Hi, I'd like a new kit for the online shop: a programmable brick robot on tracks. Children of eight and up build it, drive it from a phone or a handheld remote (the remote is a separate job) and program short routes. It should show moods that can be read across a room. Plan on 100,000 kits a year. It will sell for about 60 euros, so the kit has to leave the factory for under 15, with its share of the tooling. It must join up with the standard 8 mm studless bricks: holes 8 mm apart and 4.9 mm across, cross axles 4.7 mm over the tips with 1.8 mm arms.

Our returns come from three things: it arrives dead, it breaks in the first week, or a piece is missing. So whatever a child can't be trusted to assemble should arrive working, and a lost or broken brick should be something we can post in an envelope. A fall from a table (0.75 m) may knock it apart but shouldn't break pieces. The same goes for a 50 N thumb on its face or its front. It has to pass EN 71 and EN IEC 62115, with no way to the battery or its wiring without a tool.

Built, keep it within 220 mm long, 170 mm wide and 130 mm high, because it has to go under a sofa, and under 450 g. I want 0.2 m/s on a hard floor, turning on the spot on carpet, and getting over an 8 mm rug edge. Half an hour of normal play on a charge, please, from a 7.4 V rechargeable pack like our other kits, charged over USB.

## Design

**What arrives closed, and what the child builds**

The brief pulls two ways. The robot must come apart into standard bricks, yet the battery, wiring and gears must arrive working and stay shut. A frame with loose motors and gears would give more to build, but the wiring would lie open and a gear set one tooth too far out would come back as a "dead" robot. So I make two closed units, a drive box and a display head, joined by one plug-in lead. Everything else is loose bricks: beams, connectors, axles, friction pins, wheels, track links and trim.

The loads are small. At 417 g the robot weighs 4.1 N. For a turn on the spot with 80 mm of track on the ground and a friction of 0.8, the drag is 0.8 × 4.1 × 0.08 / 4 = 0.066 N m. With the tracks 112 mm apart, each pulls 0.59 N, or 0.012 N m at a 19.9 mm wheel radius. A longer wheelbase of 120 mm would raise that drag by half and use up length, so I stay at 80. Pushing against a wall, the tracks slip at about 0.03 N m a side. Speed sets the gearing, not torque.

**Eighty-two to one in a low box**

The rug edge decides the box. Its bottom sits 10.8 mm above the floor and the wheel axles at 24 mm, so the gear cases can reach only 11.5 mm below the axles, 10.3 mm inside. A 130-size motor runs free at 9200 rpm, and the wheels need about 110. Three equal stages would need 4.35 to 1 each: with a 10-tooth pinion at module 0.5 that is a wheel of 10.9 mm pitch radius, which doesn't fit. I use four spur stages, 10:38, 12:36, 12:34 and 9:23, 82.5 to 1 in all. The last has module 0.8, the others 0.5.

The motors lie across the robot, back to back. Laid lengthwise they would need a right-angle stage; here every shaft is parallel and drops into a case split on the shaft line. Staggering them would narrow the box, but the left and right gear trains would then differ. Back to back, one pair of case moulds and one set of gears serve both sides, which the cost target wants. The box comes to 71.8 mm wide. With 1.1 mm of air and a 38 mm track on each side, the robot is 150 mm wide.

The motor bridge limits each motor to 0.61 A. At 7.4 V and 9200 rpm a motor gives 7.7 mN m per amp, so 4.7 mN m. Times 82.5, less some 13% a stage, that is 0.22 N m at the wheel. The last wheel sees 0.22 / 0.0092 = 24 N on a 4.9 mm face, roughly 20 MPa at the root with a form factor of 0.3. The nylon third wheel sees 12 / (2.9 × 0.5 × 0.3) = 28. Both take that, so I leave out a slip clutch. The cross axle works harder: 220 N mm × 1.8 / 14.8 mm⁴ = 27 MPa in shear. Acetal would take that too; it is a thumb on a wheel that makes these axles aluminium. Gears alternate nylon and acetal, so that each mesh pairs unlike plastics. The three compound gears turn on 2 mm steel pins and the output gear in plain bores.

The battery is a bought two-cell pack, 12.6 × 32 × 20 mm, standing between the gear cases. Foam pads in a 1.5 mm gap on each broad face give way as it swells. One ABS bridge over it ties both drive units down and carries the main board. The board has the radio, motor bridges, USB charger and power switch.

**A chain of 23**

A rubber belt is one piece and grips well, but it fits one wheelbase only, and a torn one disables the robot. Snap-together links let the child rebuild, and a spare fits an envelope. They also come from a single tool. Ten links go round the wheels and 13 lie in the two runs, so the pitch is 80 / 6.5 = 12.31 mm. One turn moves the robot 123 mm, which at 110 rpm is 0.23 m/s.

The links are acetal, because each hook has to spring over a 2.4 mm bar through a 2.1 mm throat. The throat faces the wheel, so track tension pulls across it, not through it. The hooks also straddle the sprocket's toothed ring and guide the track. All four sprockets are the same piece.

**Bricks that come apart before they break**

Connectors, and all beams but the two bent ones, are ABS, moulded to shape at this volume. The beams have all their holes in one direction, so their moulds need no slides. Pins are slotted acetal: they spring in the hole, click behind a recess and pull out by hand. In a fall they should let go first. Cross holes clear their axle except for two narrow ribs that grip by 0.03 mm. I estimate 3 to 10 N a hole, still to be measured with both axle materials.

The axles of 2, 3 and 6 modules are acetal. The grey ones, of 5, 5.5, 7 and 9, include those of the wheels and the bumper, where a 50 N thumb stands 12 mm outside the nearest beam: 50 × 12 / 6.7 mm³ = 90 MPa would bend acetal. They are cut from hard aluminium rod, 6082-T6, good for 250 MPa, and their tips are turned to 4.7 mm to keep the fit. No length comes in both materials, so an axle of the right length is always of the right material. The black 6 still goes into a wheel, though: it stands out 4 to 8 mm further, and a thumb would bend it, so it must become aluminium too.

The bumper hangs on two bent beams, and the nose above it closes a triangle back to the upper rails. If the bent beams alone took a central 50 N push, each would see 25 N × 50 mm / 46 mm³ = 27 MPa at a pin hole. ABS would carry that, but a push on the bumper's end puts up to 67 N on one bent beam, 73 MPa if the nose takes no share, and ABS yields at about 45. So both are of the same aluminium as the axles, sawn from a bar of their outline, bored, broached for the axle, and tumbled until no edge is sharp. Metal wouldn't spring round an axle, so their cross holes have no ribs; the bush between them keeps the bumper's lower axle in place.

**A face that takes a thumb**

A colour screen would show more, but it costs more and needs more electronics. Two bought 7 × 5 LED matrices and one driver give readable eyes, and four cores are enough for the lead. The head leans back 32 degrees, toward a child who looks down at it. Behind each clear PC pane a black frame passes a push through the board to four 2 mm props on the head's back: 50 / 4 / 3.1 = 4 MPa each, or 16 on one.

The head stands fixed on two cross axles, so no cable crosses a moving joint. The lead is 145 mm long, so that it can be plugged in while the head lies beside the robot. Its slack is coiled in the neck.

**Putting it together**

At the factory the motor, then the gears one by one, go into the lower case half, and the upper half is screwed on. Both units go into the tub, followed by the padded battery, bridge, board, plugs and lid. The head is closed with two screws. The child pins on the side frames, fits wheels and tracks, and adds nose, deck pieces, head and spoiler. For service, the tracks, nose, head and side frames come off first, because the frames are pinned to both tub and lid and the head's lead runs through the lid; then four screws from below open the box.

**Against the brief**

- Size: 192 × 150 × 116 mm, within 220 × 170 × 130. Met.
- Mass: box 130, tracks 90, chassis 80, head 50, nose and spoiler 50, and 17 more for aluminium in place of plastic, so about 417 g. Only 33 under 450, so not shown by an estimate; to be weighed.
- 8 mm bricks and 7.4 V: holes 8 mm apart and 4.9 across, axles 4.7 with 1.8 arms, two cells charged over USB. Met.
- Speed: 0.23 m/s running free, but below 6.5 V under 0.2, so the gearing must be faster; 0.2 m/s on the floor to be tested.
- Turning on carpet: 0.012 N m needed against 0.07 lasting; to be tested on deep pile.
- Rug edge: 10.8 mm under the box clears 8 mm; the climb is to be tested.
- Half an hour: 300 mAh allows 0.6 A on average. To be tested; at the full 1.5 A it lasts 12 minutes. Above 0.6 the pack must grow.
- 50 N thumb: the props behind the face hold by calculation, but the pane has only 0.4 mm to sag before it touches the display. It sags 0.15 × 50 × 13.4² / (2300 × 1.2³) = 0.34 before its frame gives, so it must be thicker; to be tested, as are the middle of the bumper and the nose panel. At the bumper's ends and on the front wheels the aluminium axles see 90 MPa and a bent beam up to 73; a thumb on a track's outer edge, 31 mm out, asks 50 × 31 / 6.7 = 231, too near 250, so that axle needs a harder alloy. The rest hold by calculation; to be tested too.
- Fall from a table: missed on any wheel or the bumper's end, where 4.1 N × 0.75 m = 3.1 J needs 62 mm to stop at 50 N, which would already bend an acetal axle. The aluminium ones bend at 250 × 6.7 / 12 = 140 N, which still needs 22 mm, so before release the wheels and the bumper's ends must be made to knock off before their axles bend. Still to be worked out is a hold that stands the 50 N thumb but lets go below 140 N, or below 250 × 6.7 / 31 = 54 N at a track's outer edge; the model doesn't have it. All landings are to be tested.
- Toy standards: the battery and its wiring are behind screws, and only the head's 3.3 V lead can be unplugged by hand, but the rails' 4.9 mm pin holes let a wire into the box; they must be closed inside. The rest is to be tested.
- Moods: whether 7 × 5 dots of 2.2 mm read across a room is to be tested.
- Returns: any loose brick, at most 104 mm long, fits an envelope; factory tests and kit weighing must still be planned.
- Cost: not costed against 15 euros; quotes are needed. The shared gear cases, single link and sprocket, slide-free beams, and the absence of clutch and encoders serve it; the ten aluminium axles and two aluminium beams cost more than moulded ones.

Some weak spots stay open. Without encoders, routes run by time and drift as the battery empties; the buyer must say whether that will do. The track has no tensioner, and 0.1 mm at each of 23 hinges already lets it out by 2.3 mm; if it jumps, it needs one. The spoiler is held by friction and can come off if the robot is snatched up by it; it needs a catch.

design.py (build123d, millimetres) builds the pieces and their assembly, and ends with product, the parts list, where each made piece names the folder of its shop programs. Part 1 of 3:

FILE: design.py
"""Programmable brick robot in its tracked racer form: x across (left is +x), y from nose to tail, z up."""
import math
from collections import defaultdict
from functools import cache

from build123d import *


# ---------------------------------------------------------------- brick system
# These faces mate with the standard studless 8 mm brick system: 4.9 pin hole, 4.7 x 1.8 cross axle.
M = 8  # one module
BEAM_W, BEAM_T, THIN_T = 7.4, 7.8, 3.9
HOLE_D, LAND, RECESS_D, RECESS_DEPTH = 4.9, 2.8, 6.2, 0.8
SOCKET_T = BEAM_T - RECESS_DEPTH  # a wall that a pin's lip catches behind
POCKET_DEPTH, POCKET_Y, POCKET_R = 2.8, (1.3, 2.6), 3.99
WAIST_R, FLANGE_T = 3.3, 1.1
SCALLOP_R, SCALLOP_DEPTH = 2.4, 0.35  # four, in one flange of a bush
AXLE_D, AXLE_ARM = 4.7, 1.8
AXLE_PLAY, RIB_W = 0.1, 0.8  # a cross hole clears its axle all round, but for two ribs
GRIP = 0.03  # of those ribs on one pair of tips: they spring the ring oval, so that a hole slides at 3 to 10 N, with under 10 MPa in its wall
BAR_GRIP = 0.01  # of a round bar in its socket, 15 N; brick moulds are tuned to 0.01 on these faces
PRESS = 0.04  # fits that only the factory joins
PIN_D, PIN_BORE, PIN_SLOT = 4.94, 3.1, 1.0  # a slotted pin springs in its hole, and holds by friction
LIP_D, LIP_AT, SLOT_L = 5.5, 7.1, 6.5
COLLAR_D, COLLAR_T, COLLAR_FLAT = 6.0, 1.4, 2.6
END_GAP = 0.1  # each brick is this much short of its module
BAR_D = 3.2
ARM_D = 7.0  # round socket of a connector
FACET_AF = 6.8  # eight-sided socket
DRAFT, SHUT_OFF = 0.6, 4  # degrees; the second where steel shuts on steel
WALL = 1.5
GATE_ROOM = 0.4  # left free for the stub of a gate
SCREW_D, SCREW_CLEAR, PILOT_D, BOSS_D = 2.2, 2.4, 1.7, 4.8
SHORT_SCREW, LONG_SCREW = 6.5, 9.5

# ---------------------------------------------------------------- tracks
AXLE_Z, WHEELBASE, TRACK_X = 3 * M, 10 * M, 7 * M
LINKS, NOTCHES = 23, 10
RUN = (LINKS - NOTCHES) / 2  # links in a straight run
PITCH = WHEELBASE / RUN
PITCH_R = PITCH / 2 / math.sin(math.pi / NOTCHES)
TRACK_PHASE = 0.3  # links by which the first hinge has passed the top of the drive sprocket
LINK_W, LINK_L, PLATE_Z, PLATE_T = 38, 11.7, 2.0, 0.9
TREAD_Z = AXLE_Z - PITCH_R
TONGUE_W, TONGUE_Y, NOTCH_W, NOTCH_Y = 9.4, 8.3, 9.8, 3.6
CHEEK_T, CHEEK_R, CHEEK_DROP = 1.2, 2.6, 0.8
HINGE_D, HOOK_BORE, HOOK_THROAT, ROLLER_D = 2.4, 2.6, 2.1, 3.4  # each leg of a hook gives 0.15, and springs back
CLOSING_LINK, CLOSING_SWING = 3, 60  # the link that closes a track, and how far it hangs in before it is swung shut
RING_D, RING_T, DRUM_D, DRUM_W = 40.4, 4.4, 29.4, 15.8
RING_BEVEL = (1.1, 0.8)  # on the ring's face, and across it: leads each tooth in between a link's hooks

# ---------------------------------------------------------------- chassis, nose and spoiler
SILL_Z, DECK_Z, RAIL_Z, PYLON_Z = 5 * M, 6 * M, 7 * M, 8 * M
STAY_Z, ARM_Z, WING_Z = 10 * M, 11 * M, 12 * M
PYLON_Y, POST_Y, TUBE_Y = 11 * M, 12 * M, 13 * M
BEND = math.degrees(math.atan2(4, 3))  # the system's 3-4-5 bend
KNEE = Vector(0, -3 * M, SILL_Z)
NOSE_TOP = Vector(0, 3 * M, RAIL_Z)
NOSE_L = 9 * M
STRUT_HOLE, STRUT_ANGLE, STAY_ANGLE, STAY_TUBE = 7, 25, 162, 14
PANEL_W, PANEL_SPAN, PANEL_END, PANEL_RISE, PANEL_CROWN, SKIRT = 23.8, 8 * M, 7, 6.7, 11.6, 3.0
TOOTH_ROWS = [(0, 3.6, 7.4), (6, 3.6, 7.1), (11, 3.2, 5.8), (15, 2.6, 4.1), (18, 1.8, 2.4), (20, 1.0, 1.1)]  # along, half width, height
FIN_OUTLINE = [(0.2, -3.8), (35, -3.8), (38, -1), (37.5, 3.5), (34, 6.2), (0.2, 11.8)]
FIN_X, FIN_T, FIN_CREASE, FIN_LEAN = 3.1, 1.3, 4, 18
FIN_BLOCK_Z, FIN_POCKET = 5.6, (4.2, 4.4, 3)  # the top of the axle socket's block; its pocket's width, top and depth
FENDER_W, FENDER_T, MOUNT_W = 23.8, 1.8, 8.2
FENDER_BOW = [(-4.4, 10), (17, 7.4), (35, 1)]  # from the first hole
FENDER_FLAP = [(35.8, -3), (31.4, -4.2), (33, -7), (36.2, -7.6), (34.8, -17)]
FENDER_LINING = [(0, 1), (0.2, 1), (0.85, 0.7), (1.1, -0.75), (1.4, -0.55), (0.7, 0.9), (1.15, 0.7), (1, -0.15)]  # way to each corner from the inside

# ---------------------------------------------------------------- head
HEAD_AT, HEAD_LEAN = Vector(0, 20.1, 81.4), 32
EYE_X, EYE_W, EYE_H, EYE_R = 15.6, 31.4, 31.2, 9.5
HEAD_DEPTH, BRIDGE_H = 16, 21
NECK_X, NECK_WALL = 19.9, 1.8
NECK = [(13, -HEAD_DEPTH), (20.5, -39), (2.8, -43.8), (-8, -41.3), (-14.5, -34), (-14.7, -HEAD_DEPTH)]  # side outline
COVER_L, COVER_T, COVER_SKIN, HOOKS_AT, HOOK_W = 17.6, 3, 1.3, (6.5, 13.5), 4
HOOK_T, HOOK_NOSE, BARB = 1.15, 1.5, 0.45  # the hooks are 6.5 to 9 long, and bend 0.35: 1.5% strain at most
GROOVE_DEPTH, GROOVE_W, GROOVE_TOP, GROOVE_X = 35.6, 2, 16.5, 18.45  # inside each flank, for the barbs
HOOK_X = NECK_X - NECK_WALL - 0.15
BEZEL_W, BEZEL_T, PANE_T, MASK_T = 3.2, 2.0, 1.2, 1.4
SEAT_INSET, PANE_INSET = 2.3, 2.45
DISPLAY, DOT_PITCH, DOT_D = (17.8, 12.7, 3.4), 2.54, 2.2  # the standard 0.7 inch LED matrix of 5 x 7 dots, on its side
WINDOW = (18.6, 13.4)
EXPRESSION = [".#####.", "#######", "###..##", "###..##", ".#####."]
EYE_BOARD_INSET, EYE_BOARD_WAIST, EYE_BOARD_DEPTH, BOARD_T = 1.9, 17, 7.0, 1.2
HEAD_SCREWS = [(0, 4.5), (0, -4.5)]
WELL_D, WELL_BORE, WELL_FLOOR = 7.0, 4.7, 0.9
HEAD_AXLES_Y = (5 * M, 6 * M)
PROPS_AT, PROP_D = (10.8, 10.7), 2  # from an eye's middle: behind the corners of its mask's rim
LEAD_X, LEAD_V, LEAD_D, LEAD_CORE_D = 11, -10.8, 2.6, 0.8
RELIEF_D, RELIEF_THROAT, RELIEF_L = 3.8, 3.2, 5
EYE_SOCKET_AT, EYE_SOCKET, EYE_PLUG, EYE_POLE_PITCH = (13, 0), (9, 5, 3.7), (7.4, 5.5, 2.6), 1.5  # JST ZH, from its mouth
COIL_AT, COIL_R, COIL_TURNS, COIL_RISE = Vector(-4, 46, 61), 9, 2, 4  # the lead's slack, stowed in the neck
HOOP_DEPTH, HOOP_V, HOOP_R, ELBOW_X, ELBOW_STRAIGHT = 19.2, 23.7, 12, 2 * M, 2.6
LEG_X, LEG_D = ELBOW_X + ELBOW_STRAIGHT + HOOP_R, 5.8
ELBOW_DS = [BEAM_W, BEAM_W, 7.2, 6.7, LEG_D + 0.2]
CLAW = [(0, 0, LEG_D), (-4, -0.1, 5.4), (-8, -0.8, 4.3), (-11, -2, 2.6), (-13, -3.2, 0.9)]  # y, x, diameter
FOOT_V = HOOP_V - HOOP_R - M
FOOT_PIN_V = FOOT_V - M

# ---------------------------------------------------------------- drive box: all sizes
BOX_X, BOX_FRONT, BOX_REAR = 35.9, 21.0, 93.1
BOX_BOTTOM = 10.8
BILGE_X, BILGE_SLOPE = 28.3, 0.5
BILGE_WALL, BILGE_GAP = 1.4, 0.2  # both measured upright
SEAM_Z, SHELF_Z = 36, 43.9
TOWER_X, TOWER_FRONT, TOWER_Z, ROOF_T = 19.9, 58.5, 59.9, 1.1
POST_FOOT = RAIL_Z - M / 2 - WALL  # the pylon's sockets end well above the charging plug and the finger on the switch
LUG_Y, DECK_PINS_Y, RAIL_PINS_Y = (2 * M, 12 * M), (4 * M, 7 * M), (8 * M, 9 * M)
BOX_SCREWS = [(s * x, y) for s in (1, -1) for x, y in ((7, BOX_FRONT - 3), (24, BOX_REAR + 3))]
EAR_T = 3.5
UNIT_SCREWS = [(12.3, 49.6), (12.3, 86)]
CASE_X, CASE_INNER_X, CASE_WALL, CASE_DEPTH = 34, 16.1, 1.2, 11.5
GEAR_ROOM_X = (17.6, 32.3)
MOTOR_L, MOTOR_D, MOTOR_FLATS, FRONT_BOSS, REAR_BOSS = 25, 20.1, 15.1, (6.15, 1.7), (10, 2.3)  # the FA-130 outline; bosses: across, long
MOTOR_X, SHAFT_D, SHAFT_L = MOTOR_L + REAR_BOSS[1] + END_GAP, 2, 4.6  # the shaft is ordered to this length from the face
SHAFT_FLAT, PINION_GRIP = 0.6, 0.02  # the flat's distance from the axis
STAGES = [(0.5, 10, 38), (0.5, 12, 36), (0.5, 12, 34), (0.8, 9, 23)]  # module, pinion, wheel: 82.5 to 1
PINION_X = [(29.3, 31.8), (26.6, 29.5), (23.2, 26.9), (18.1, 23.5)]
WHEEL_X = [(29.5, 31.3), (26.9, 29.0), (23.5, 26.4), (18.1, 23.0)]
FEED_HUB_D, WEB_T, RIM_T = (5.0, 5.0, 5.6), (1.4, 1.4, 1.7), 1.5  # each compound gear is fed by an inner hub whose wall is as thick as its dished web
SHIFT, BACKLASH, PRESSURE_ANGLE = 0.35, 0.12, 20
SHAFTS_Y = [WHEELBASE - sum(m * (p + w) / 2 for m, p, w in STAGES[k:]) for k in range(5)]  # motor, three pins, output
CASE_SCREW = (30.3, WHEELBASE - 7.35)  # between the two shafts that try hardest to part the halves
GEAR_PIN_X, GEAR_PIN_L, GEAR_BORE, GEAR_HUB_D = 15.3, 18, 2.15, 3.7
ROLL_IN = [1.6, 1.6, 1.6, 2.8]  # how far each wheel rolls down its pinion into its seat
PIN_SEAT_LEAD = 0.6  # ramp at the inner end of each pin's seat
JOURNALS_D, RUNNING_PLAY = (4.4, 6.5), 0.2
BATTERY, BATTERY_Y = (12.6, 32, 20), 67.5
PAD, PAD_R, PAD_ROOM = (10, 24, 2), 1.5, 1.5  # one on top and one on each broad face, where the cells swell by 0.6 a side
POCKET_WALL, POCKET_H = 1.2, 12.5
BRIDGE_X, BRIDGE_Z, BRIDGE_Y = 9.4, BOX_BOTTOM + 2 * WALL + BATTERY[2] + PAD_ROOM, (45, 90)
BOARD_W, BOARD_L, BOARD_Y, BOARD_Z = 52, 46, 68, 37.8
BOARD_SCREWS = [(0, -19.5), (0, 18.5)]
LEDS_AT, PIPE, PIPE_SEAT = (-7, 12.5), (5, 2.5), 3
SOCKETS = {"head": (10, -14.5, 5), "left motor": (7, -1, 2), "right motor": (-7, -1, 2), "battery": (0, 10, 4)}  # x, y on the board, poles
POLE_PITCH, SOCKET_H, PLUG_H, CORE_D = 2, 6, 8, 1  # JST PH, with 26 AWG cores
CORE_LANES_X = (16.6, 17.7)  # a motor's two cores pass between the head's socket and the tower's wall
PLUG_GRIP = (12.6, 5.2, 8)  # moulded on the head's plug
PORT_X, SWITCH_X = 7, -8.4
PORT_RECESS = (11.6, 0.5, 9)  # width, depth, height: for the 10.6 x 8.5 grip of a USB Micro-B plug

UP = (Align.CENTER, Align.CENTER, Align.MIN)
SLOPE = math.tan(math.radians(DRAFT))


def slant(angle):
    """A direction in the side view: 0 toward the tail, 90 up."""
    return Vector(0, math.cos(math.radians(angle)), math.sin(math.radians(angle)))


# The nose is a triangle of the bumper's two axles and the axle between the rails.
BUMPER_LOW = KNEE - slant(BEND) * 3 * M
REACH = NOSE_TOP - BUMPER_LOW
STRAP_BEND = math.degrees(math.acos((NOSE_L**2 + M**2 - REACH.length**2) / (2 * NOSE_L * M)))
NOSE_ANGLE = math.degrees(math.atan2(REACH.Z, REACH.Y) - math.asin(M * math.sin(math.radians(STRAP_BEND)) / REACH.length))
BUMPER_TOP = NOSE_TOP - slant(NOSE_ANGLE) * NOSE_L
HEAD = Plane(HEAD_AT, x_dir=(1, 0, 0), z_dir=slant(180 - HEAD_LEAN))


# ================================================================ features that the bricks share
@cache
def cross(play=AXLE_PLAY, grips=True):
    """Section of a cross hole with its two gripping ribs; with no play and no grip, of an axle."""
    with BuildSketch() as section:
        Rectangle(M, AXLE_ARM + play)
        Rectangle(AXLE_ARM + play, M)
        Circle((AXLE_D + play) / 2, mode=Mode.INTERSECT)
        if grips:
            with BuildSketch(mode=Mode.SUBTRACT):
                Rectangle(RIB_W, M)
                Circle((AXLE_D - GRIP) / 2, mode=Mode.SUBTRACT)
    return section.sketch


@cache
def turned(*profile):
    """A body of revolution about z from its (radius, z) corners."""
    with BuildPart() as body:
        with BuildSketch(Plane.XZ):
            Polygon(*profile, align=None)
        revolve()
    return body.part


def pin_hole(thickness=BEAM_T):
    """Through hole along z: a land that grips in the middle, then draft, and a recess at each mouth."""
    floor = thickness / 2 - RECESS_DEPTH
    bore = [(HOLE_D / 2, LAND / 2), (HOLE_D / 2 + (floor - LAND / 2) * SLOPE, floor)] if floor > LAND / 2 else [(HOLE_D / 2, floor)]
    mouth = [*bore, (RECESS_D / 2 - 0.03, floor), (RECESS_D / 2 + 0.02, thickness / 2 + 0.5), (0, thickness / 2 + 0.5)]
    return turned(*[(r, -z) for r, z in mouth[::-1]], *mouth)


def pin_socket():
    """Hole from a face at z = 0 down through a wall, drafted one way."""
    mouth = HOLE_D / 2 + (SOCKET_T - RECESS_DEPTH) * SLOPE
    return turned((0, 1), (RECESS_D / 2 + 0.04, 1), (RECESS_D / 2 - 0.03, -RECESS_DEPTH), (mouth, -RECESS_DEPTH), (HOLE_D / 2, -SOCKET_T), (HOLE_D / 2, -SOCKET_T - 0.3), (0, -SOCKET_T - 0.3))


@cache
def cross_hole(below=M / 2, above=M / 2):
    """Cross hole along z for a straight pull: a land with the ribs about z = 0, and draft out to each mouth."""
    with BuildPart() as hole:
        extrude(cross(), amount=LAND / 2, both=True)
        for way, length in ((-1, below), (1, above)):
            if length > LAND / 2:
                extrude(Pos(0, 0, way * LAND / 2) * cross(grips=False), amount=way * (length - LAND / 2), taper=-DRAFT)
    return hole.part


@cache
def pocket():
    """Cored from both faces, to one side of the web between two holes that lie on the x axis."""
    with BuildPart() as cores:
        with BuildSketch(Plane.XY.offset(BEAM_T / 2)):
            with Locations((0, POCKET_Y[0])):
                Rectangle(M / 2, POCKET_Y[1] - POCKET_Y[0], align=(Align.CENTER, Align.MIN))
            with Locations((-M / 2, 0), (M / 2, 0)):
                Circle(POCKET_R, mode=Mode.SUBTRACT)
        extrude(amount=-POCKET_DEPTH, taper=DRAFT)
        mirror(about=Plane.XY)
    return cores.part


def post(d, height):
    """Round boss or core pin on z = 0, d across at its tip; a negative height hangs down."""
    return turned((0, 0), (d / 2 + abs(height) * SLOPE, 0), (d / 2, height), (0, height))


def barrel(d=BEAM_W, length=BEAM_T):
    """Round body along z, drafted from its middle."""
    end = d / 2 - length / 2 * SLOPE
    return turned((0, -length / 2), (end, -length / 2), (d / 2, 0), (end, length / 2), (0, length / 2))


@cache
def axle_end(start, end):
    """Cross axle along z, chamfered at both ends."""
    with BuildPart() as axle:
        with Locations((0, 0, (start + end) / 2)):
            Cylinder(AXLE_D / 2, end - start, rotation=(0, 0, 45))
        chamfer(axle.edges().filter_by(GeomType.CIRCLE), 0.5)
        extrude(cross(0, False), amount=abs(start) + abs(end) + 1, both=True, mode=Mode.INTERSECT)
    return axle.part


def spoke(angle, at=0.0):
    """Plane square to a connector's arm, that far out from its barrel."""
    return Plane(Vector(at, 0, 0).rotate(Axis.Z, angle), x_dir=(0, 0, 1), z_dir=Vector(1, 0, 0).rotate(Axis.Z, angle))


def row(count, angle=0.0, start=(0, 0)):
    """Hole centres along one arm of a beam."""
    return tuple((start[0] + k * M * math.cos(math.radians(angle)), start[1] + k * M * math.sin(math.radians(angle))) for k in range(count))


# ================================================================ beams
@cache
def beam(arms, thickness=BEAM_T, crosses=()):
    """Straight arms of holes along z; crosses are (centre, angle) of the holes that take an axle."""
    plain = {(round(x, 4), round(y, 4)) for arm in arms for x, y in arm} - {(round(x, 4), round(y, 4)) for (x, y), _ in crosses}
    webs = [Plane((Vector(a) + Vector(b)) / 2, x_dir=(Vector(b) - Vector(a)) * way) for arm in arms for a, b in zip(arm, arm[1:]) for way in (1, -1)]
    middles = [web.from_local_coords((0, POCKET_Y[1])) for web in webs]
    with BuildPart() as part:
        with BuildSketch():
            for arm in arms:
                SlotCenterPoint(tuple((a + b) / 2 for a, b in zip(arm[0], arm[-1])), arm[-1], BEAM_W)
        extrude(amount=thickness / 2, both=True, taper=DRAFT)
        add([Pos(*centre) * pin_hole(thickness) for centre in sorted(plain)] + [Pos(*centre) * Rot(0, 0, angle) * cross_hole() for centre, angle in crosses], mode=Mode.SUBTRACT)
        if thickness == BEAM_T:  # no pockets on the inside of a corner
            with Locations([web for web, middle in zip(webs, middles) if sum((middle - other).length < M / 2 for other in middles) == 1]):
                add(pocket(), mode=Mode.SUBTRACT)
    return part.part


def make_beam(holes):
    return beam((row(holes),))


def make_thin_beam(holes):
    ends = row(holes)[:: holes - 1] if holes < 4 else row(holes)[-1:]
    return beam((row(holes),), THIN_T, tuple((end, 0) for end in ends))


def make_link_beam():
    return beam((row(4),), crosses=((row(4)[2], 0),))


@cache
def make_bent_beam():
    """Cut from aluminium bar, so without draft or pockets; its cross hole has no ribs, as metal wouldn't spring round an axle."""
    leg = row(4, 180 + BEND)
    *holes, key = row(6) + leg[1:]
    with BuildPart() as part:
        with BuildSketch():
            for arm in (row(6), leg):
                SlotCenterPoint(tuple((a + b) / 2 for a, b in zip(arm[0], arm[-1])), arm[-1], BEAM_W)
        extrude(amount=BEAM_T / 2, both=True)
        add([Pos(*hole) * pin_hole() for hole in holes], mode=Mode.SUBTRACT)
        extrude(Pos(*key) * Rot(0, 0, BEND) * cross(grips=False), amount=M, both=True, mode=Mode.SUBTRACT)
    return part.part


def make_bumper_strap():
    return beam((row(4), row(2, -STRAP_BEND)), crosses=(((0, 0), -NOSE_ANGLE),))


def make_corner_beam():
    return beam((row(3), row(3, -90)))


def make_fender_beam():
    return beam((row(4), row(2, 90)))


def make_t_beam():
    return beam((row(3, 0, (-M, 0)), row(3, 90)))


# ================================================================ pins, axles and bushes
def pin_leg(modules, way):
    """Outline of a pin from its collar to its tip; the lip is ramped both ways, so that it clicks in and pulls out by hand."""
    lip, tip = (modules - 1) * M + LIP_AT, modules * M - END_GAP
    outline = [(COLLAR_D / 2, COLLAR_T / 2), (PIN_D / 2, COLLAR_T / 2), (PIN_D / 2, lip), (LIP_D / 2, lip + 0.22), (LIP_D / 2, lip + 0.32), (HOLE_D / 2 - 0.1, tip), (PIN_BORE / 2, tip)]
    return [(r, way * z) for r, z in outline][::way]


@cache
def pin_slot():
    """Slits a pin's tip on z = 0, and takes the lip back beside the slit, so that the sprung halves pass the hole."""
    with BuildPart() as slot:
        with BuildSketch():
            Circle(M / 2)
            SlotOverall(LIP_D + 0.04, PIN_D + 0.02, mode=Mode.SUBTRACT)
        extrude(amount=M - LIP_AT + 0.1, both=True)
        Box(PIN_SLOT, M + 1, 2 * SLOT_L)
    return slot.part


def collar_flat():
    """Takes the collar back at its gate."""
    return Solid.make_box(1, COLLAR_D, COLLAR_T + 0.2, Plane((COLLAR_FLAT, -COLLAR_D / 2, -COLLAR_T / 2 - 0.1)))


def pin_waist(modules):
    """Radius and height of the bore's middle; it is drafted out to both tips."""
    return PIN_BORE / 2 - ((modules + 1) * M / 2 - END_GAP) * SLOPE, (modules - 1) * M / 2


@cache
def make_pin(modules=1):
    """Friction pin: one module below its collar, and one or two above."""
    with BuildPart() as pin:
        add(turned(*pin_leg(1, -1), *pin_leg(modules, 1), pin_waist(modules)))
        add(collar_flat(), mode=Mode.SUBTRACT)
        with Locations((0, 0, -M), (0, 0, modules * M)):
            add(pin_slot(), mode=Mode.SUBTRACT)
        if modules > 1:
            with Locations((0, 0, 0.6 * M)):
                Box(PIN_SLOT, M, 5.6, mode=Mode.SUBTRACT)
    return pin.part


@cache
def make_axle_pin():
    with BuildPart() as pin:
        add(turned(*pin_leg(1, -1), (COLLAR_D / 2, END_GAP), (0, END_GAP), (0, -1.2), (PIN_BORE / 2, -1.2)))
        add(collar_flat(), mode=Mode.SUBTRACT)
        add(axle_end(-1, M - END_GAP))
        with Locations((0, 0, -M)):
            add(pin_slot(), mode=Mode.SUBTRACT)
    return pin.part


@cache
def make_stud_pin():
    with BuildPart() as pin:
        add(turned(*pin_leg(1, -1), (COLLAR_D / 2, 0), (2.4, 0), (2.4, 1.9), (PIN_BORE / 2, 1.9)))
        add(collar_flat(), mode=Mode.SUBTRACT)
        with Locations((0, 0, -M)):
            add(pin_slot(), mode=Mode.SUBTRACT)
    return pin.part


def make_axle(modules):
    return axle_end(END_GAP - modules * M / 2, modules * M / 2 - GATE_ROOM)


@cache
def make_bush(length):
    rim, end = BEAM_W / 2, length / 2
    flange, waist = end - FLANGE_T, end - FLANGE_T - 0.3
    with BuildPart() as bush:
        add(turned((0, -end), (rim, -end), (rim, -flange), (WAIST_R, -waist), (WAIST_R, waist), (rim, flange), (rim, end), (0, end)))
        extrude(cross(), amount=M, both=True, mode=Mode.SUBTRACT)
        if length > THIN_T:
            Box(PIN_SLOT, M, 3.6, mode=Mode.SUBTRACT)
    return bush.part


@cache
def make_full_bush():
    with BuildPart() as bush:
        add(make_bush(BEAM_T))
        with BuildSketch():
            with PolarLocations(BEAM_W / 2 - SCALLOP_DEPTH + SCALLOP_R, 4, start_angle=45):
                Circle(SCALLOP_R)
        extrude(amount=M, mode=Mode.SUBTRACT)
    return bush.part


@cache
def make_sleeve(length):
    """The long one is a loose spacer with a round hole; the thin one grips its axle."""
    with BuildPart() as sleeve:
        add(barrel(length=length))
        add(cross_hole() if length == THIN_T else pin_hole(), mode=Mode.SUBTRACT)
    return sleeve.part


@cache
def make_joiner():
    with BuildPart() as joiner:
        with BuildSketch():
            RegularPolygon(FACET_AF / 2, 8, major_radius=False, rotation=22.5)
        extrude(amount=M - END_GAP, both=True)
        extrude(cross(), amount=M, both=True, mode=Mode.SUBTRACT)
    return joiner.part


# ================================================================ connectors
@cache
def make_cross_block(holes):
    """A row of holes along x: P takes a pin along z, X an axle along y."""
    last, half = (len(holes) - 1) * M, BEAM_T / 2
    with BuildPart() as block:
        with BuildSketch():
            SlotCenterPoint((last / 2, 0), (last, 0), BEAM_W)
            for x, kind in ((0, holes[0]), (last, holes[-1])):
                if kind == "X":
                    with Locations((x, 0)):
                        Rectangle(M + 1, BEAM_W)
        extrude(amount=half, both=True, taper=DRAFT)
        with BuildSketch(Plane.XZ):
            SlotCenterPoint((last / 2, 0), (last, 0), BEAM_T)
            for x, kind in ((0, holes[0]), (last, holes[-1])):
                if kind == "P":
                    with Locations((x, 0)):
                        Rectangle(M, BEAM_T)
        extrude(amount=M, both=True, mode=Mode.INTERSECT)
        for k, kind in enumerate(holes):
            if kind == "P":
                with Locations((k * M, 0)):
                    add(pin_hole(), mode=Mode.SUBTRACT)
                continue
            with BuildSketch(Plane.XZ):  # waist between the flanges
                with Locations((k * M, 0)):
                    Rectangle(M + 0.4, M + 1)
                    Circle(WAIST_R, mode=Mode.SUBTRACT)
                with Locations(*[((k + way / 2) * M, 0) for way in (-1, 1) if 0 <= k + way < len(holes)]):
                    Rectangle(M, 2.4, mode=Mode.SUBTRACT)
            extrude(amount=BEAM_W / 2 - FLANGE_T - 0.05, both=True, mode=Mode.SUBTRACT)
            extrude(Plane.XZ * Pos(k * M, 0) * cross(), amount=M, both=True, mode=Mode.SUBTRACT)
            with Locations((k * M, 0)):
                Box(PIN_SLOT, 4, M, mode=Mode.SUBTRACT)
        for k in range(len(holes) - 1):
            if holes[k : k + 2] == "PP":
                with Locations([Location(((k + 0.5) * M, 0), turn) for turn in (0, 180)]):
                    add(pocket(), mode=Mode.SUBTRACT)
    return block.part


@cache
def make_straight_connector():
    """A pin barrel along z between two axle sockets."""
    with BuildPart() as connector:
        add(barrel())
        for angle in (0, 180):
            with BuildSketch(spoke(angle)):
                Circle(ARM_D / 2)
            extrude(amount=1.5 * M - END_GAP)
            extrude(spoke(angle, M / 2) * cross(), amount=M, mode=Mode.SUBTRACT)
        add(pin_hole(), mode=Mode.SUBTRACT)
    return connector.part


@cache
def make_stay_tube():
    """Slotted tube: a cross socket from z = 0, and a pin hole at its far end."""
    with BuildPart() as tube:
        with Locations((0, 0, END_GAP / 2)):
            Cylinder(BEAM_W / 2, STAY_TUBE, align=UP)
        extrude(cross(), amount=M, mode=Mode.SUBTRACT)
        with Locations((0, 0, STAY_TUBE + END_GAP / 2)):
            add(pin_socket(), mode=Mode.SUBTRACT)
        with Locations((0, 0, STAY_TUBE - SOCKET_T)):
            Box(3.6, M, 1.2, mode=Mode.SUBTRACT)
    return tube.part


@cache
def make_strut_block():
    """A flanged cross hole along x, on a web over a pin barrel along z."""
    with BuildPart() as block:
        add(Plane((M / 2, M, 0), x_dir=(0, 1, 0), z_dir=(1, 0, 0)) * make_bush(BEAM_T))
        with BuildSketch():
            Polygon((END_GAP, 0), (3.5, 0), (M - END_GAP, M - 3.6), (M - END_GAP, M - 2.6), (END_GAP, M - 2.6), align=None)
        extrude(amount=1.3, both=True)
        add(barrel())
        add(pin_hole(), mode=Mode.SUBTRACT)
    return block.part


@cache
def make_lamp_connector():
    with BuildPart() as connector:
        add(barrel())
        for angle, reach in ((0, 1.5 * M - END_GAP), (90, 7.4)):
            with BuildSketch(spoke(angle)):
                RegularPolygon(FACET_AF / 2, 8, major_radius=False, rotation=22.5)
            extrude(amount=reach)
            extrude(spoke(angle, M / 2) * cross(), amount=M, mode=Mode.SUBTRACT)
        add(pin_hole(), mode=Mode.SUBTRACT)
    return connector.part


@cache
def make_hub(*angles):
    """A pin barrel along z with an axle of one module at each angle."""
    with BuildPart() as hub:
        add(barrel())
        for angle in angles:
            with BuildSketch(spoke(angle)):
                Circle(ARM_D / 2)
            extrude(amount=M / 2 - END_GAP / 2)
            add(spoke(angle) * axle_end(3, 1.5 * M - END_GAP))
        add(pin_hole(), mode=Mode.SUBTRACT)
    return hub.part


@cache
def make_corner_connector():
    """A flanged cross hole along z, and an axle socket along x."""
    with BuildPart() as connector:
        add(make_bush(BEAM_T))
        with BuildSketch(Plane.XY.offset(BEAM_T / 2), Plane.XY.offset(FLANGE_T - BEAM_T / 2)):
            with Locations((1.9, 0)):
                Rectangle(3.8, BEAM_W)
        extrude(amount=-FLANGE_T)
        with Locations((3.8 - FLANGE_T / 2, 0)):
            Box(FLANGE_T, BEAM_W, BEAM_T)
        with BuildSketch(spoke(0, 2.8)):
            Circle(WAIST_R)
            Rectangle(6.2, 6.2, rotation=45, mode=Mode.INTERSECT)
        extrude(amount=M + 0.1)
        with BuildSketch(spoke(0, 1.5 * M - END_GAP)):
            Circle(FACET_AF / 2)
        extrude(amount=-1)
        extrude(cross(), amount=M, both=True, mode=Mode.SUBTRACT)
        extrude(spoke(0, M / 2) * cross(), amount=M, mode=Mode.SUBTRACT)
    return connector.part


# ================================================================ trim
@cache
def make_lamp():
    """Round plate, hollow side up, its stud pointing down."""
    stud = HOLE_D / 2 + BAR_GRIP
    with BuildPart() as lamp:
        add(turned((0, -3.6), (stud - 0.3, -3.6), (stud, -3.3), (stud, 0), (BEAM_W / 2, 0), (BEAM_W / 2, 3), (HOLE_D / 2, 3), (HOLE_D / 2, 1.1), (1.3, 1.1), (1.3, -1.8), (0, -1.8)))
    return lamp.part


def tooth_body(wall, rows):
    with BuildPart() as body:
        for along, half, height in rows:
            with BuildSketch(Plane.YZ.offset(along)):
                with BuildLine():
                    side, top = half - wall, height - wall
                    Bezier((-side, 0), (-side * 0.9, top * 0.8), (-side * 0.75, top), (0, top))
                    Bezier((0, top), (side * 0.75, top), (side * 0.9, top * 0.8), (side, 0))
                    Line((side, 0), (-side, 0))
                make_face()
        loft()
    return body.part


@cache
def make_tooth():
    """Pointed trim on a cross hole; its flat side is z = 0."""
    with BuildPart() as tooth:
        add(tooth_body(0, TOOTH_ROWS))
        add(post(BEAM_W, BEAM_T))
        add(Pos(0, 0, -0.01) * tooth_body(1.0, [(4.6, 3.6, 7.1), *TOOTH_ROWS[2:4], (17, 2.05, 2.9)]), mode=Mode.SUBTRACT)
        add(Pos(0, 0, LAND / 2) * cross_hole(0, M), mode=Mode.SUBTRACT)
    return tooth.part


def panel_bow(inset, drop, half_width):
    """The nose panel's bow, lowered by drop, down to one module below the line of its eyes."""
    with BuildPart() as bow:
        with BuildSketch(Plane.XZ):
            with BuildLine():
                ThreePointArc((PANEL_END, PANEL_RISE - drop), (PANEL_SPAN / 2, PANEL_CROWN - drop), (PANEL_SPAN - PANEL_END, PANEL_RISE - drop))
                Polyline((PANEL_END, PANEL_RISE - drop), (PANEL_END, -M), (PANEL_SPAN - PANEL_END, -M), (PANEL_SPAN - PANEL_END, PANEL_RISE - drop))
            make_face()
            with Locations((PANEL_SPAN / 2, 0)):
                Rectangle(PANEL_SPAN - 2 * (PANEL_END + inset), 4 * M, mode=Mode.INTERSECT)
        extrude(amount=half_width, both=True)
    return bow.part


@cache
def make_nose_panel():
    """Bowed along x between two eyes along y."""
    skin, middle = 1.3, Plane.YZ.offset(PANEL_SPAN / 2)
    with BuildPart() as panel:
        add(panel_bow(0, 0, PANEL_W / 2))
        fillet(panel.edges().filter_by(GeomType.CIRCLE), 0.6)
        add(panel_bow(-1, SKIRT, PANEL_W), mode=Mode.SUBTRACT)
        add(panel_bow(skin, skin, PANEL_W / 2 - skin), mode=Mode.SUBTRACT)
        with BuildPart() as eye:
            with BuildSketch(Plane.XZ):
                Polygon((-1, 3.5), (PANEL_END + 0.3, PANEL_RISE - 0.3), (PANEL_END + 1, PANEL_RISE - 0.3), (PANEL_END + 1, 4.3), (3, -2), align=None)
            extrude(amount=BEAM_T / 2, both=True)
            with BuildSketch(Plane.XZ):  # groove between the two ribs
                Polygon((0, 0), (PANEL_END, PANEL_RISE - 1.3), (PANEL_END, M), (0, M), align=None)
            extrude(amount=BEAM_T / 2 - skin, both=True, mode=Mode.SUBTRACT)
            with Locations(Plane.XZ):
                Cylinder(BEAM_W / 2, BEAM_T)
                add(pin_hole(), mode=Mode.SUBTRACT)
            mirror(about=middle)
    return panel.part


@cache
def make_wing():
    """The spoiler's panel: a skin between two rails, with its front row of holes on y = 0."""
    half, top = 3.5 * M - END_GAP, BEAM_T / 2
    with BuildPart() as wing:
        with BuildSketch(Plane.XY.offset(-top)):
            with Locations((0, M)):
                RectangleRounded(2 * half, 2 * M + BEAM_W, 1)
        extrude(amount=BEAM_T, taper=DRAFT)
        with BuildSketch(Plane.XY.offset(-top)):
            with Locations((0, M)):
                Rectangle(2 * (half - SOCKET_T), 2 * M + BEAM_W - 2.4)
            with Locations([(s * 2 * M, y) for s in (1, -1) for y in (0, 2 * M)]):
                Circle(BEAM_W / 2 - 0.1, mode=Mode.SUBTRACT)
        extrude(amount=BEAM_T - 1.3, taper=DRAFT, mode=Mode.SUBTRACT)
        with Locations([(s * 2 * M, y) for s in (1, -1) for y in (0, 2 * M)]):
            add(pin_hole(), mode=Mode.SUBTRACT)
        with Locations([Plane((s * half, k * M, 0), z_dir=(s, 0, 0)) for s in (1, -1) for k in range(3)]):
            add(pin_socket(), mode=Mode.SUBTRACT)
    return wing.part


def fin_section(inner, outer, reach=1.5 * M):
    """Corners of the winglet's fin seen from the front: upright, then leaning in."""
    lean = reach * math.tan(math.radians(FIN_LEAN))
    return [(inner, -reach), (outer, -reach), (outer, FIN_CREASE), (outer - lean, FIN_CREASE + reach), (inner - lean, FIN_CREASE + reach), (inner, FIN_CREASE)]


def fin_pocket():
    """Section of the pocket over the winglet's axle socket."""
    with BuildSketch() as section:
        Rectangle(*FIN_POCKET[:2], align=(Align.CENTER, Align.MIN))
        Circle(WAIST_R, mode=Mode.SUBTRACT)
    return section.sketch


@cache
def make_winglet(side):
    """Fin on an axle socket along y and a pin socket along z; side 1 is the left one."""
    top, eye = BEAM_T / 2, 2.5 * M
    with BuildPart() as winglet:
        with BuildSketch(Plane.YZ) as outline:
            Polygon(*FIN_OUTLINE, align=None)
            fillet(outline.vertices().filter_by(lambda v: v.X > M), 3)
        extrude(amount=M, both=True, taper=DRAFT)
        with BuildSketch(Plane.XZ):
            Polygon(*fin_section(FIN_X, FIN_X + FIN_T), align=None)
        extrude(amount=-6 * M, mode=Mode.INTERSECT)
        with BuildSketch(Plane.YZ.offset(FIN_X + 0.1)):
            with Locations((M / 2 + 0.3, -BEAM_W / 2)):
                Rectangle(BEAM_T, BEAM_W / 2 + FIN_BLOCK_Z, align=(Align.CENTER, Align.MIN))
        extrude(amount=-FIN_X - BEAM_W / 2, taper=DRAFT)
        extrude(Plane.XZ.offset(-FIN_POCKET[2]) * fin_pocket(), amount=M, dir=(0, -1, 0), mode=Mode.SUBTRACT)
        with BuildSketch(Plane.XY.offset(-top)):
            with Locations((0, eye)):
                Circle(BEAM_W / 2)
                Polygon((-0.1, -3.7), (FIN_X + 0.5, -3.8), (FIN_X + 0.5, 3.8), (-0.1, 3.7), align=None)
        extrude(amount=SOCKET_T)
        extrude(Plane.XZ * cross(), amount=-M - 1, mode=Mode.SUBTRACT)
        with Locations(Plane((0, eye, -top), z_dir=(0, 0, -1))):
            add(pin_socket(), mode=Mode.SUBTRACT)
        if side < 0:
            mirror(about=Plane.YZ, mode=Mode.REPLACE)
    return winglet.part


@cache
def make_fender(side):
    """A bowed sheet with a stepped flap, standing out along z from a three-hole mount; side 1 is the left one."""
    outer = FENDER_BOW + FENDER_FLAP
    inner = [(x - FENDER_T * dx, y - FENDER_T * dy) for (x, y), (dx, dy) in zip(outer, FENDER_LINING)]
    with BuildPart() as fender:
        with BuildSketch() as section:
            with BuildLine():
                ThreePointArc(*inner[:3])
                Polyline(*inner[2:], *outer[:1:-1])
                ThreePointArc(*outer[2::-1])
                Line(outer[0], inner[0])
            make_face()
        extrude(section.sketch, amount=FENDER_W - BEAM_T / 2, taper=DRAFT)
        extrude(section.sketch, amount=-BEAM_T / 2, taper=DRAFT)
        with BuildSketch():  # ribs
            for x, top in ((2.4, 8.6), (2 * M - 2.4, 7)):
                with Locations((x, 3.2)):
                    Rectangle(1.3, top - 3.2, align=(Align.CENTER, Align.MIN))
        extrude(amount=BEAM_T / 2 - 0.2, both=True, taper=DRAFT)
        with BuildSketch():  # gusset under the bow
            Polygon((2 * M, 1), (33.8, -1.5), (33.8, 0.6), (26, 3.8), (2 * M, 6.8), align=None)
        extrude(amount=0.8, both=True)
        with BuildSketch():
            SlotCenterPoint(row(3)[1], row(3)[2], MOUNT_W)
        extrude(amount=BEAM_T / 2, both=True, taper=DRAFT)
        with Locations(row(3)):
            add(pin_hole(), mode=Mode.SUBTRACT)
        with Locations([Location((k * M, 0), turn) for k in (0.5, 1.5) for turn in (0, 180)]):
            add(pocket(), mode=Mode.SUBTRACT)
        if side < 0:
            mirror(about=Plane.XY, mode=Mode.REPLACE)
    return fender.part


# ================================================================ tracks
@cache
def make_track_link():
    """x across, y along, z out; the hinges lie on z = 0, the bar behind and the hooks under the tongue."""
    face, hinge = PLATE_Z + PLATE_T, PITCH / 2
    with BuildPart() as link:
        with BuildSketch(Plane.XY.offset(PLATE_Z)):
            Rectangle(LINK_W, LINK_L)
            with Locations((0, -TONGUE_Y)):
                Rectangle(TONGUE_W, 3, align=(Align.CENTER, Align.MIN))
            with Locations((0, NOTCH_Y)):
                Rectangle(NOTCH_W, M, align=(Align.CENTER, Align.MIN), mode=Mode.SUBTRACT)
        extrude(amount=PLATE_T)
        for z, side, end in ((face, LINK_W / 2, LINK_L / 2), (TREAD_Z, LINK_W / 2 - 1.4, 4.3)):  # bevelled tread pad
            with BuildSketch(Plane.XY.offset(z)):
                Polygon((M - 2, -end), (side, -end), (side, end), (M - 2, end), align=None)
        loft(ruled=True)
        with BuildSketch(Plane.XY.offset(face)):
            with Locations((M + 4.3, 1.95), (M + 4.3, -1.95)):
                Rectangle(9, 3.1)
            with Locations((M - 2, 0)):
                Rectangle(4.4, 7)
        extrude(amount=2, mode=Mode.SUBTRACT)
        with Locations((M, 0, face)):
            Cylinder(3.7, TREAD_Z - face, align=UP)
        with BuildSketch(Plane.YZ):  # grouser on the tongue, open to the front
            Polygon((-TONGUE_Y, face), (-3.9, face), (-4.5, TREAD_Z), (-5.6, TREAD_Z), align=None)
        extrude(amount=TONGUE_W / 2)
        with Locations((0, -5.4 - M / 2, face)):
            Box(TONGUE_W - 1.8, M, 2, align=UP, mode=Mode.SUBTRACT)
        with BuildSketch(Plane.YZ.offset(NOTCH_W / 2)):  # cheek
            with Locations((hinge, -CHEEK_DROP)):
                Circle(CHEEK_R)
            Polygon((-2.8, PLATE_Z), (-2.8, -CHEEK_DROP - CHEEK_R), (hinge, -CHEEK_DROP - CHEEK_R), (hinge, CHEEK_R - CHEEK_DROP), (LINK_L / 2, PLATE_Z), align=None)
        extrude(amount=CHEEK_T)
        with BuildSketch(Plane.YZ.offset(RING_T / 2 + 0.3)):  # hook
            with Locations((-hinge, -0.5)):
                Rectangle(2 * (TONGUE_Y - hinge), 2 * PLATE_Z + 1)
            with Locations((-hinge, 0)):
                Circle(HOOK_BORE / 2, mode=Mode.SUBTRACT)
                Polygon((-HOOK_THROAT / 2, 0), (-HOOK_THROAT / 2, -1.8), (-1.3, -3.1), (1.3, -3.1), (HOOK_THROAT / 2, -1.8), (HOOK_THROAT / 2, 0), align=None, mode=Mode.SUBTRACT)
        extrude(amount=(TONGUE_W - RING_T) / 2 - 0.3)
        with Locations((M, 0, 0)):
            add(turned((0, -M), (HOLE_D / 2 + 0.1, -M), (HOLE_D / 2, PLATE_Z), (HOLE_D / 2, face + 0.5), (2.9, face + 0.5), (2.9, M), (0, M)), mode=Mode.SUBTRACT)
        split(bisect_by=Plane.YZ)
        mirror(about=Plane.YZ)
        with Locations((0, hinge, 0)):
            Cylinder(HINGE_D / 2, NOTCH_W, rotation=(0, 90, 0))
            Cylinder(ROLLER_D / 2, RING_T, rotation=(0, 90, 0))
    return link.part


@cache
def make_sprocket():
    with BuildPart() as sprocket:
        with BuildSketch():
            Circle(RING_D / 2)
            with PolarLocations(PITCH_R, NOTCHES):
                Circle(ROLLER_D / 2 + 0.1, mode=Mode.SUBTRACT)
                Polygon((-0.9, -1.55), (1, -2.7), (1, 2.7), (-0.9, 1.55), align=None, mode=Mode.SUBTRACT)
        extrude(amount=RING_T / 2, both=True)
        for end in (0, -1):
            side = sprocket.faces().sort_by(Axis.Z)[end]
            chamfer(side.edges(), *RING_BEVEL, reference=side)
        add(barrel(DRUM_D, DRUM_W))
        inside = DRUM_D / 2 - 1.3
        for way in (1, -1):  # dish, with a ring rib round the windows
            dish = [(0, 0.9), (10.3, 0.9), (10.4, 3.6), (11.5, 3.6), (11.6, 0.9), (inside - 0.1, 0.9), (inside, M), (0, M)]
            add(turned(*[(r, way * z) for r, z in dish]), mode=Mode.SUBTRACT)
        with BuildSketch():
            Circle(9.8)
            Circle(5.2, mode=Mode.SUBTRACT)
            with PolarLocations(M, 3):
                Circle(4.6, mode=Mode.SUBTRACT)
        extrude(amount=1, both=True, taper=-3, mode=Mode.SUBTRACT)
        add(barrel(BEAM_W, DRUM_W))
        with PolarLocations(M, 3):
            add(barrel(BEAM_W + 0.2))
            add(pin_hole(), mode=Mode.SUBTRACT)
        add(cross_hole(M, M), mode=Mode.SUBTRACT)
    return sprocket.part


# ================================================================ head: x across, y up the face, z out of it
def eye_outline(inset):
    with BuildSketch() as outline:
        RectangleRounded(EYE_W - 2 * inset, EYE_H - 2 * inset, EYE_R - inset)
    return outline.sketch


@cache
def barrels(inset, start, end):
    """Both eye barrels and the bridge between them, from one depth to another."""
    with BuildPart() as both:
        extrude(Pos(EYE_X, 0, -start) * eye_outline(inset), amount=start - end, taper=-DRAFT)
        if not start:
            fillet(both.edges().group_by(Axis.Z)[-1], 0.8)
        mirror(about=Plane.YZ)
        with BuildSketch(Plane.XY.offset(-end)):
            Rectangle(EYE_X, BRIDGE_H - 2 * inset)
        extrude(amount=end - max(start, 1), taper=DRAFT)
    return both.part


@cache
def make_head_front():
    rim = HEAD_DEPTH - WALL
    with BuildPart() as front:
        add(barrels(0, 0, rim))
        add(barrels(WALL, BEZEL_T + PANE_T + MASK_T, rim), mode=Mode.SUBTRACT)
        for x in (EYE_X, -EYE_X):
            extrude(Pos(x, 0, -BEZEL_T) * eye_outline(SEAT_INSET), amount=-M / 2, taper=-DRAFT, mode=Mode.SUBTRACT)
            extrude(Pos(x, 0, -BEZEL_T) * eye_outline(BEZEL_W), amount=M / 2, taper=-3, mode=Mode.SUBTRACT)
        with BuildSketch(Plane.XY.offset(-BEZEL_T)):  # notches in each seat for the gates of pane and mask
            with Locations((EYE_X, 0), (-EYE_X, 0)):
                Rectangle(EYE_W - 2 * (SEAT_INSET - GATE_ROOM), 3)
        extrude(amount=-M / 2, taper=-DRAFT, mode=Mode.SUBTRACT)
        with Locations([(x, y, -BEZEL_T - 1) for x, y in HEAD_SCREWS]):
            add(post(2 * SCREW_D, BEZEL_T + 1 - EYE_BOARD_DEPTH))
        with Locations([(x, y, -EYE_BOARD_DEPTH) for x, y in HEAD_SCREWS]):
            add(post(PILOT_D, EYE_BOARD_DEPTH - 1.8), mode=Mode.SUBTRACT)
    return front.part


def cover_seat():
    """The neck's open end: x across, y down its edge from the top corner, z out of the neck."""
    top, bottom = (Vector(0, *corner) for corner in NECK[1:3])
    return Plane(top, x_dir=(1, 0, 0), z_dir=Vector(1, 0, 0).cross(bottom - top))


def neck_wedge(half_width, taper):
    """A wedge along the neck that is twice half_width wide at the back plate, drafted toward the rear."""
    with BuildPart() as wedge:
        with BuildSketch(Plane.XY.offset(-HEAD_DEPTH)):
            Rectangle(2 * half_width, 8 * M)
        extrude(amount=-4 * M, taper=taper)
    return wedge.part


@cache
def make_head_back():
    """Closes the barrels, clamps the eye board by its wells, props it behind each mask, and runs on as the neck that stands between the rails."""
    wells, rim = -EYE_BOARD_DEPTH - BOARD_T, WALL - HEAD_DEPTH
    with BuildPart() as back:
        with BuildSketch(Plane.YZ):
            Polygon(*NECK, align=None)
        extrude(amount=NECK_X, both=True)
        add(neck_wedge(NECK_X, DRAFT), mode=Mode.INTERSECT)
        with BuildPart(mode=Mode.SUBTRACT):  # hollow under the roof
            with BuildSketch(Plane.YZ):
                (front, _), (rear, end) = NECK[:2]
                Polygon((front - WALL, -HEAD_DEPTH), (2 * rear - front - WALL, 2 * end + HEAD_DEPTH), (-3 * M, 2 * end + HEAD_DEPTH), (-3 * M, -HEAD_DEPTH), align=None)
            extrude(amount=NECK_X, both=True)
            add(neck_wedge(NECK_X - NECK_WALL - 0.3, -DRAFT), mode=Mode.INTERSECT)
        with BuildPart() as plate:
            extrude(Pos(EYE_X, 0, rim) * eye_outline(rim * SLOPE), amount=-WALL)
            fillet(plate.edges().group_by(Axis.Z)[0], 0.8)
            mirror(about=Plane.YZ)
            with BuildSketch(Plane.XY.offset(rim)):
                Rectangle(2 * NECK_X, 2 * NECK[0][0])
                with Locations([(side * (NECK_X - 1.05), NECK[-1][0]) for side in (1, -1)]):
                    Rectangle(2.1, M, align=(Align.CENTER, Align.MIN))
            extrude(amount=-WALL)
        with BuildSketch(Plane.XY.offset(rim)):  # tongues that set it in the barrels
            with Locations([(side * (EYE_X + 2.8), way * (EYE_H / 2 - WALL - 0.6)) for side in (1, -1) for way in (1, -1)]):
                Rectangle(5, 1.2)
        extrude(amount=WALL, taper=5)
        with Locations([(x, y, rim) for x, y in HEAD_SCREWS]):
            add(post(WELL_D, wells - rim))
        with Locations((EYE_X, 0, rim), (-EYE_X, 0, rim)):
            with GridLocations(2 * PROPS_AT[0], 2 * PROPS_AT[1], 2, 2):
                add(post(PROP_D, wells - rim))
        with Locations([(x, y, -HEAD_DEPTH) for x, y in HEAD_SCREWS]):
            add(post(WELL_BORE, wells - WELL_FLOOR + HEAD_DEPTH), mode=Mode.SUBTRACT)
        with Locations([(x, y, wells) for x, y in HEAD_SCREWS]):
            Cylinder(SCREW_CLEAR / 2, M, mode=Mode.SUBTRACT)
        with BuildSketch(Plane.XY.offset(-HEAD_DEPTH)):  # the strain relief's notch, open at the seam
            with Locations((LEAD_X, LEAD_V)):
                Circle(RELIEF_D / 2)
                Polygon((RELIEF_THROAT / 2, 0), (RELIEF_THROAT / 2, -3), (RELIEF_D, -M), (-RELIEF_D, -M), (-RELIEF_THROAT / 2, -3), (-RELIEF_THROAT / 2, 0), align=None)
        extrude(amount=WALL, dir=(0, 0, 1), mode=Mode.SUBTRACT)
        for cores in (neck_holes(), neck_groove()):
            add(cores, mode=Mode.SUBTRACT)
            mirror(cores, about=Plane.YZ, mode=Mode.SUBTRACT)
    return back.part


def neck_holes():
    """The holes in the neck's left flank, seen from the side: for the head's axles and the hoop's peg."""
    with BuildSketch(Plane.YZ.offset(NECK_X + 1)) as holes:
        with Locations([tuple(HEAD.to_local_coords(Vector(0, y, RAIL_Z)))[1:] for y in HEAD_AXLES_Y]):
            add(cross())
        with Locations((FOOT_PIN_V, -HOOP_DEPTH)):
            Circle(BAR_D / 2)
    with BuildPart() as cores:
        extrude(holes.sketch, amount=-NECK_WALL - 2)
    return cores.part


def neck_groove():
    """The groove inside the left flank, which runs out at the neck's open underside."""
    with BuildPart() as groove:
        with BuildSketch(Plane.XZ.offset(-GROOVE_TOP)):
            with Locations((GROOVE_X, -GROOVE_DEPTH)):
                Rectangle(2.5, GROOVE_W, align=(Align.MAX, Align.MIN))
        extrude(amount=5 * M, taper=-DRAFT)
    return groove.part


@cache
def make_neck_cover():
    """A tray on z = 0 with four long hooks, whose barbs lie along the grooves of the neck."""
    half, root = NECK_X - 0.25, COVER_T - COVER_SKIN
    catch = Plane(cover_seat().location.inverse() * Plane.XY.offset(0.1 - GROOVE_DEPTH).location)
    with BuildPart() as cover:
        with BuildSketch():
            Rectangle(2 * half, COVER_L, align=(Align.CENTER, Align.MIN))
        extrude(amount=COVER_T, taper=DRAFT)
        fillet(cover.edges().group_by(Axis.Z)[-1], 0.6)
        with Locations((0, COVER_L / 2, 0)):
            Box(2 * HOOK_X, COVER_L - 2.4, root, align=UP, mode=Mode.SUBTRACT)
        with Locations([(0, y, 0) for y in HOOKS_AT]):  # slots that free the hooks
            Box(2 * NECK_X, HOOK_W + 0.6, root, align=UP, mode=Mode.SUBTRACT)
        with BuildPart() as hooks:
            with BuildSketch(Plane(catch.origin, x_dir=catch.x_dir, z_dir=-catch.y_dir)):
                outline = [(-HOOK_T - 0.18, -2 * M), (0, -2 * M), (0, 0), (BARB, 0), (BARB, 0.3), (-0.1, HOOK_NOSE), (-HOOK_T, HOOK_NOSE)]
                Polygon(*[(HOOK_X + x, y) for x, y in outline], align=None)
            extrude(amount=4 * M, both=True)
            with BuildSketch(Plane.XY.offset(root)):
                with Locations([(0, y) for y in HOOKS_AT]):
                    Rectangle(2 * NECK_X, HOOK_W)
            extrude(amount=-2 * M, taper=DRAFT, mode=Mode.INTERSECT)
            mirror(about=Plane.YZ)
    return cover.part


@cache
def make_eye_pane():
    with BuildPart() as pane:
        extrude(eye_outline(PANE_INSET), amount=-PANE_T)
    return pane.part


@cache
def make_eye_mask():
    """Black frame round the display; its rim passes a push on the pane through the board to the props behind."""
    rim = EYE_BOARD_DEPTH - BEZEL_T - PANE_T
    with BuildPart() as mask:
        extrude(eye_outline(PANE_INSET), amount=rim, dir=(0, 0, -1), taper=DRAFT)
        extrude(Pos(0, 0, -MASK_T) * eye_outline(PANE_INSET + 1.1), amount=-rim, mode=Mode.SUBTRACT)
        Box(*WINDOW, 2 * rim, mode=Mode.SUBTRACT)
    return mask.part


@cache
def make_eye_board():
    with BuildPart() as board:
        with BuildSketch() as plan:
            with Locations((EYE_X, 0), (-EYE_X, 0)):
                add(eye_outline(EYE_BOARD_INSET))
            Rectangle(EYE_X, EYE_BOARD_WAIST)
            fillet(plan.vertices().filter_by(lambda v: abs(abs(v.Y) - EYE_BOARD_WAIST / 2) < 0.01), 0.8)
            with Locations(HEAD_SCREWS):
                Circle(SCREW_CLEAR / 2, mode=Mode.SUBTRACT)
        extrude(amount=BOARD_T)
    return board.part

@cache
def make_hoop_elbow():
    """A quarter bend about the origin that narrows to the leg: axle socket toward -x, bar socket toward -y."""
    top = Plane((0, HOOP_R, 0), x_dir=(0, 0, 1), z_dir=(-1, 0, 0))
    with BuildPart() as elbow:
        for k, d in enumerate(ELBOW_DS):
            with BuildSketch(Rot(0, 0, -k * 90 / (len(ELBOW_DS) - 1)) * top.location):
                Circle(d / 2)
        loft()
        with BuildSketch(top):
            Circle(BEAM_W / 2)
        extrude(amount=ELBOW_STRAIGHT - END_GAP / 2)
        extrude(top.offset(ELBOW_STRAIGHT) * cross(), amount=-0.75 * M, mode=Mode.SUBTRACT)
        with Locations(Plane((HOOP_R, 0, 0), z_dir=(0, 1, 0))):
            Cylinder((BAR_D - BAR_GRIP) / 2, 6.4, mode=Mode.SUBTRACT)
        with BuildSketch():  # cored from inside the bend
            Circle(HOOP_R + 1.8)
            with Locations((4.4, 0)):
                Rectangle(HOOP_R - 7, 2 * HOOP_R, align=(Align.MIN, Align.MIN), mode=Mode.INTERSECT)
        extrude(amount=1.3, both=True, mode=Mode.SUBTRACT)
    return elbow.part


@cache
def make_hoop_leg():
    """Loose on the foot's bar, between claw and elbow."""
    with BuildPart() as leg:
        add(barrel(LEG_D, BEAM_T))
        Cylinder((BAR_D + AXLE_PLAY) / 2, M, mode=Mode.SUBTRACT)
    return leg.part


@cache
def make_hoop_foot():
    """A bar along y on a claw that curves in and tapers, with a peg toward the neck."""
    peg, reach, bar = (BAR_D + BAR_GRIP) / 2, LEG_X - NECK_X + NECK_WALL + 0.3, 1.25 * M + 1
    with BuildPart() as foot:
        for y, x, d in CLAW:
            with BuildSketch(Plane((x, y, 0), x_dir=(1, 0, 0), z_dir=(0, -1, 0))):
                Circle(d / 2)
        loft()
        with Locations((-LEG_D / 2, -3, 0)):  # cored from the inside
            Box(LEG_D + 1, 4, 1.8, mode=Mode.SUBTRACT)
        add(Plane((0, 0, 0), z_dir=(0, 1, 0)) * turned((0, -0.5), (BAR_D / 2, -0.5), (BAR_D / 2, bar - 0.4), (BAR_D / 2 - 0.4, bar), (0, bar)))
        add(Plane((0, FOOT_PIN_V - FOOT_V, 0), z_dir=(-1, 0, 0)) * turned((0, 1.2), (peg, 1.2), (peg, reach - 0.3), (peg - 0.3, reach), (0, reach)))
    return foot.part


# ================================================================ drive box, in the robot's own frame: all of it
def box_plan(inset):
    with BuildSketch() as plan:
        with Locations((0, (BOX_FRONT + BOX_REAR) / 2)):
            RectangleRounded(2 * (BOX_X - inset), BOX_REAR - BOX_FRONT - 2 * inset, 2.2 - inset)
    return plan.sketch


@cache
def bilge(lift=0.0):
    """What lies under the sloping sides of the box's bottom, raised by lift."""
    z = BOX_BOTTOM + lift
    with BuildPart() as wedges:
        with BuildSketch(Plane.XZ):
            Polygon((BILGE_X - M, z - M * BILGE_SLOPE), (BILGE_X + 2 * M, z - M * BILGE_SLOPE), (BILGE_X + 2 * M, z + 2 * M * BILGE_SLOPE), align=None)
        extrude(amount=-2 * BOX_REAR)
        mirror(about=Plane.YZ)
    return wedges.part


def lug_plan(ys):
    """The lugs that stand out from the front and rear walls, to take pins along x."""
    with BuildSketch() as plan:
        for y in ys:
            way = 1 if y > BOX_REAR else -1
            wall = BOX_REAR - 1.2 if way > 0 else BOX_FRONT + 1.2
            with Locations([(side * (BOX_X - SOCKET_T / 2 - 0.02), (wall + y + way * BEAM_W / 2) / 2) for side in (1, -1)]):
                Rectangle(SOCKET_T, abs(y + way * BEAM_W / 2 - wall))
    return plan.sketch


def side_holes(x, spots):
    """Mouths of holes in both flanks at those (y, z)."""
    return [Plane((side * x, y, z), z_dir=(side, 0, 0)) for side in (1, -1) for y, z in spots]


LID_DECK_PINS = [(side * 4 * M, y) for side in (1, -1) for y in DECK_PINS_Y]
TUB_HOLES = [(y, z) for y in LUG_Y for z in (AXLE_Z, AXLE_Z + M)]
UNIT_BOSSES = [(side * x, y) for side in (1, -1) for x, y in UNIT_SCREWS]
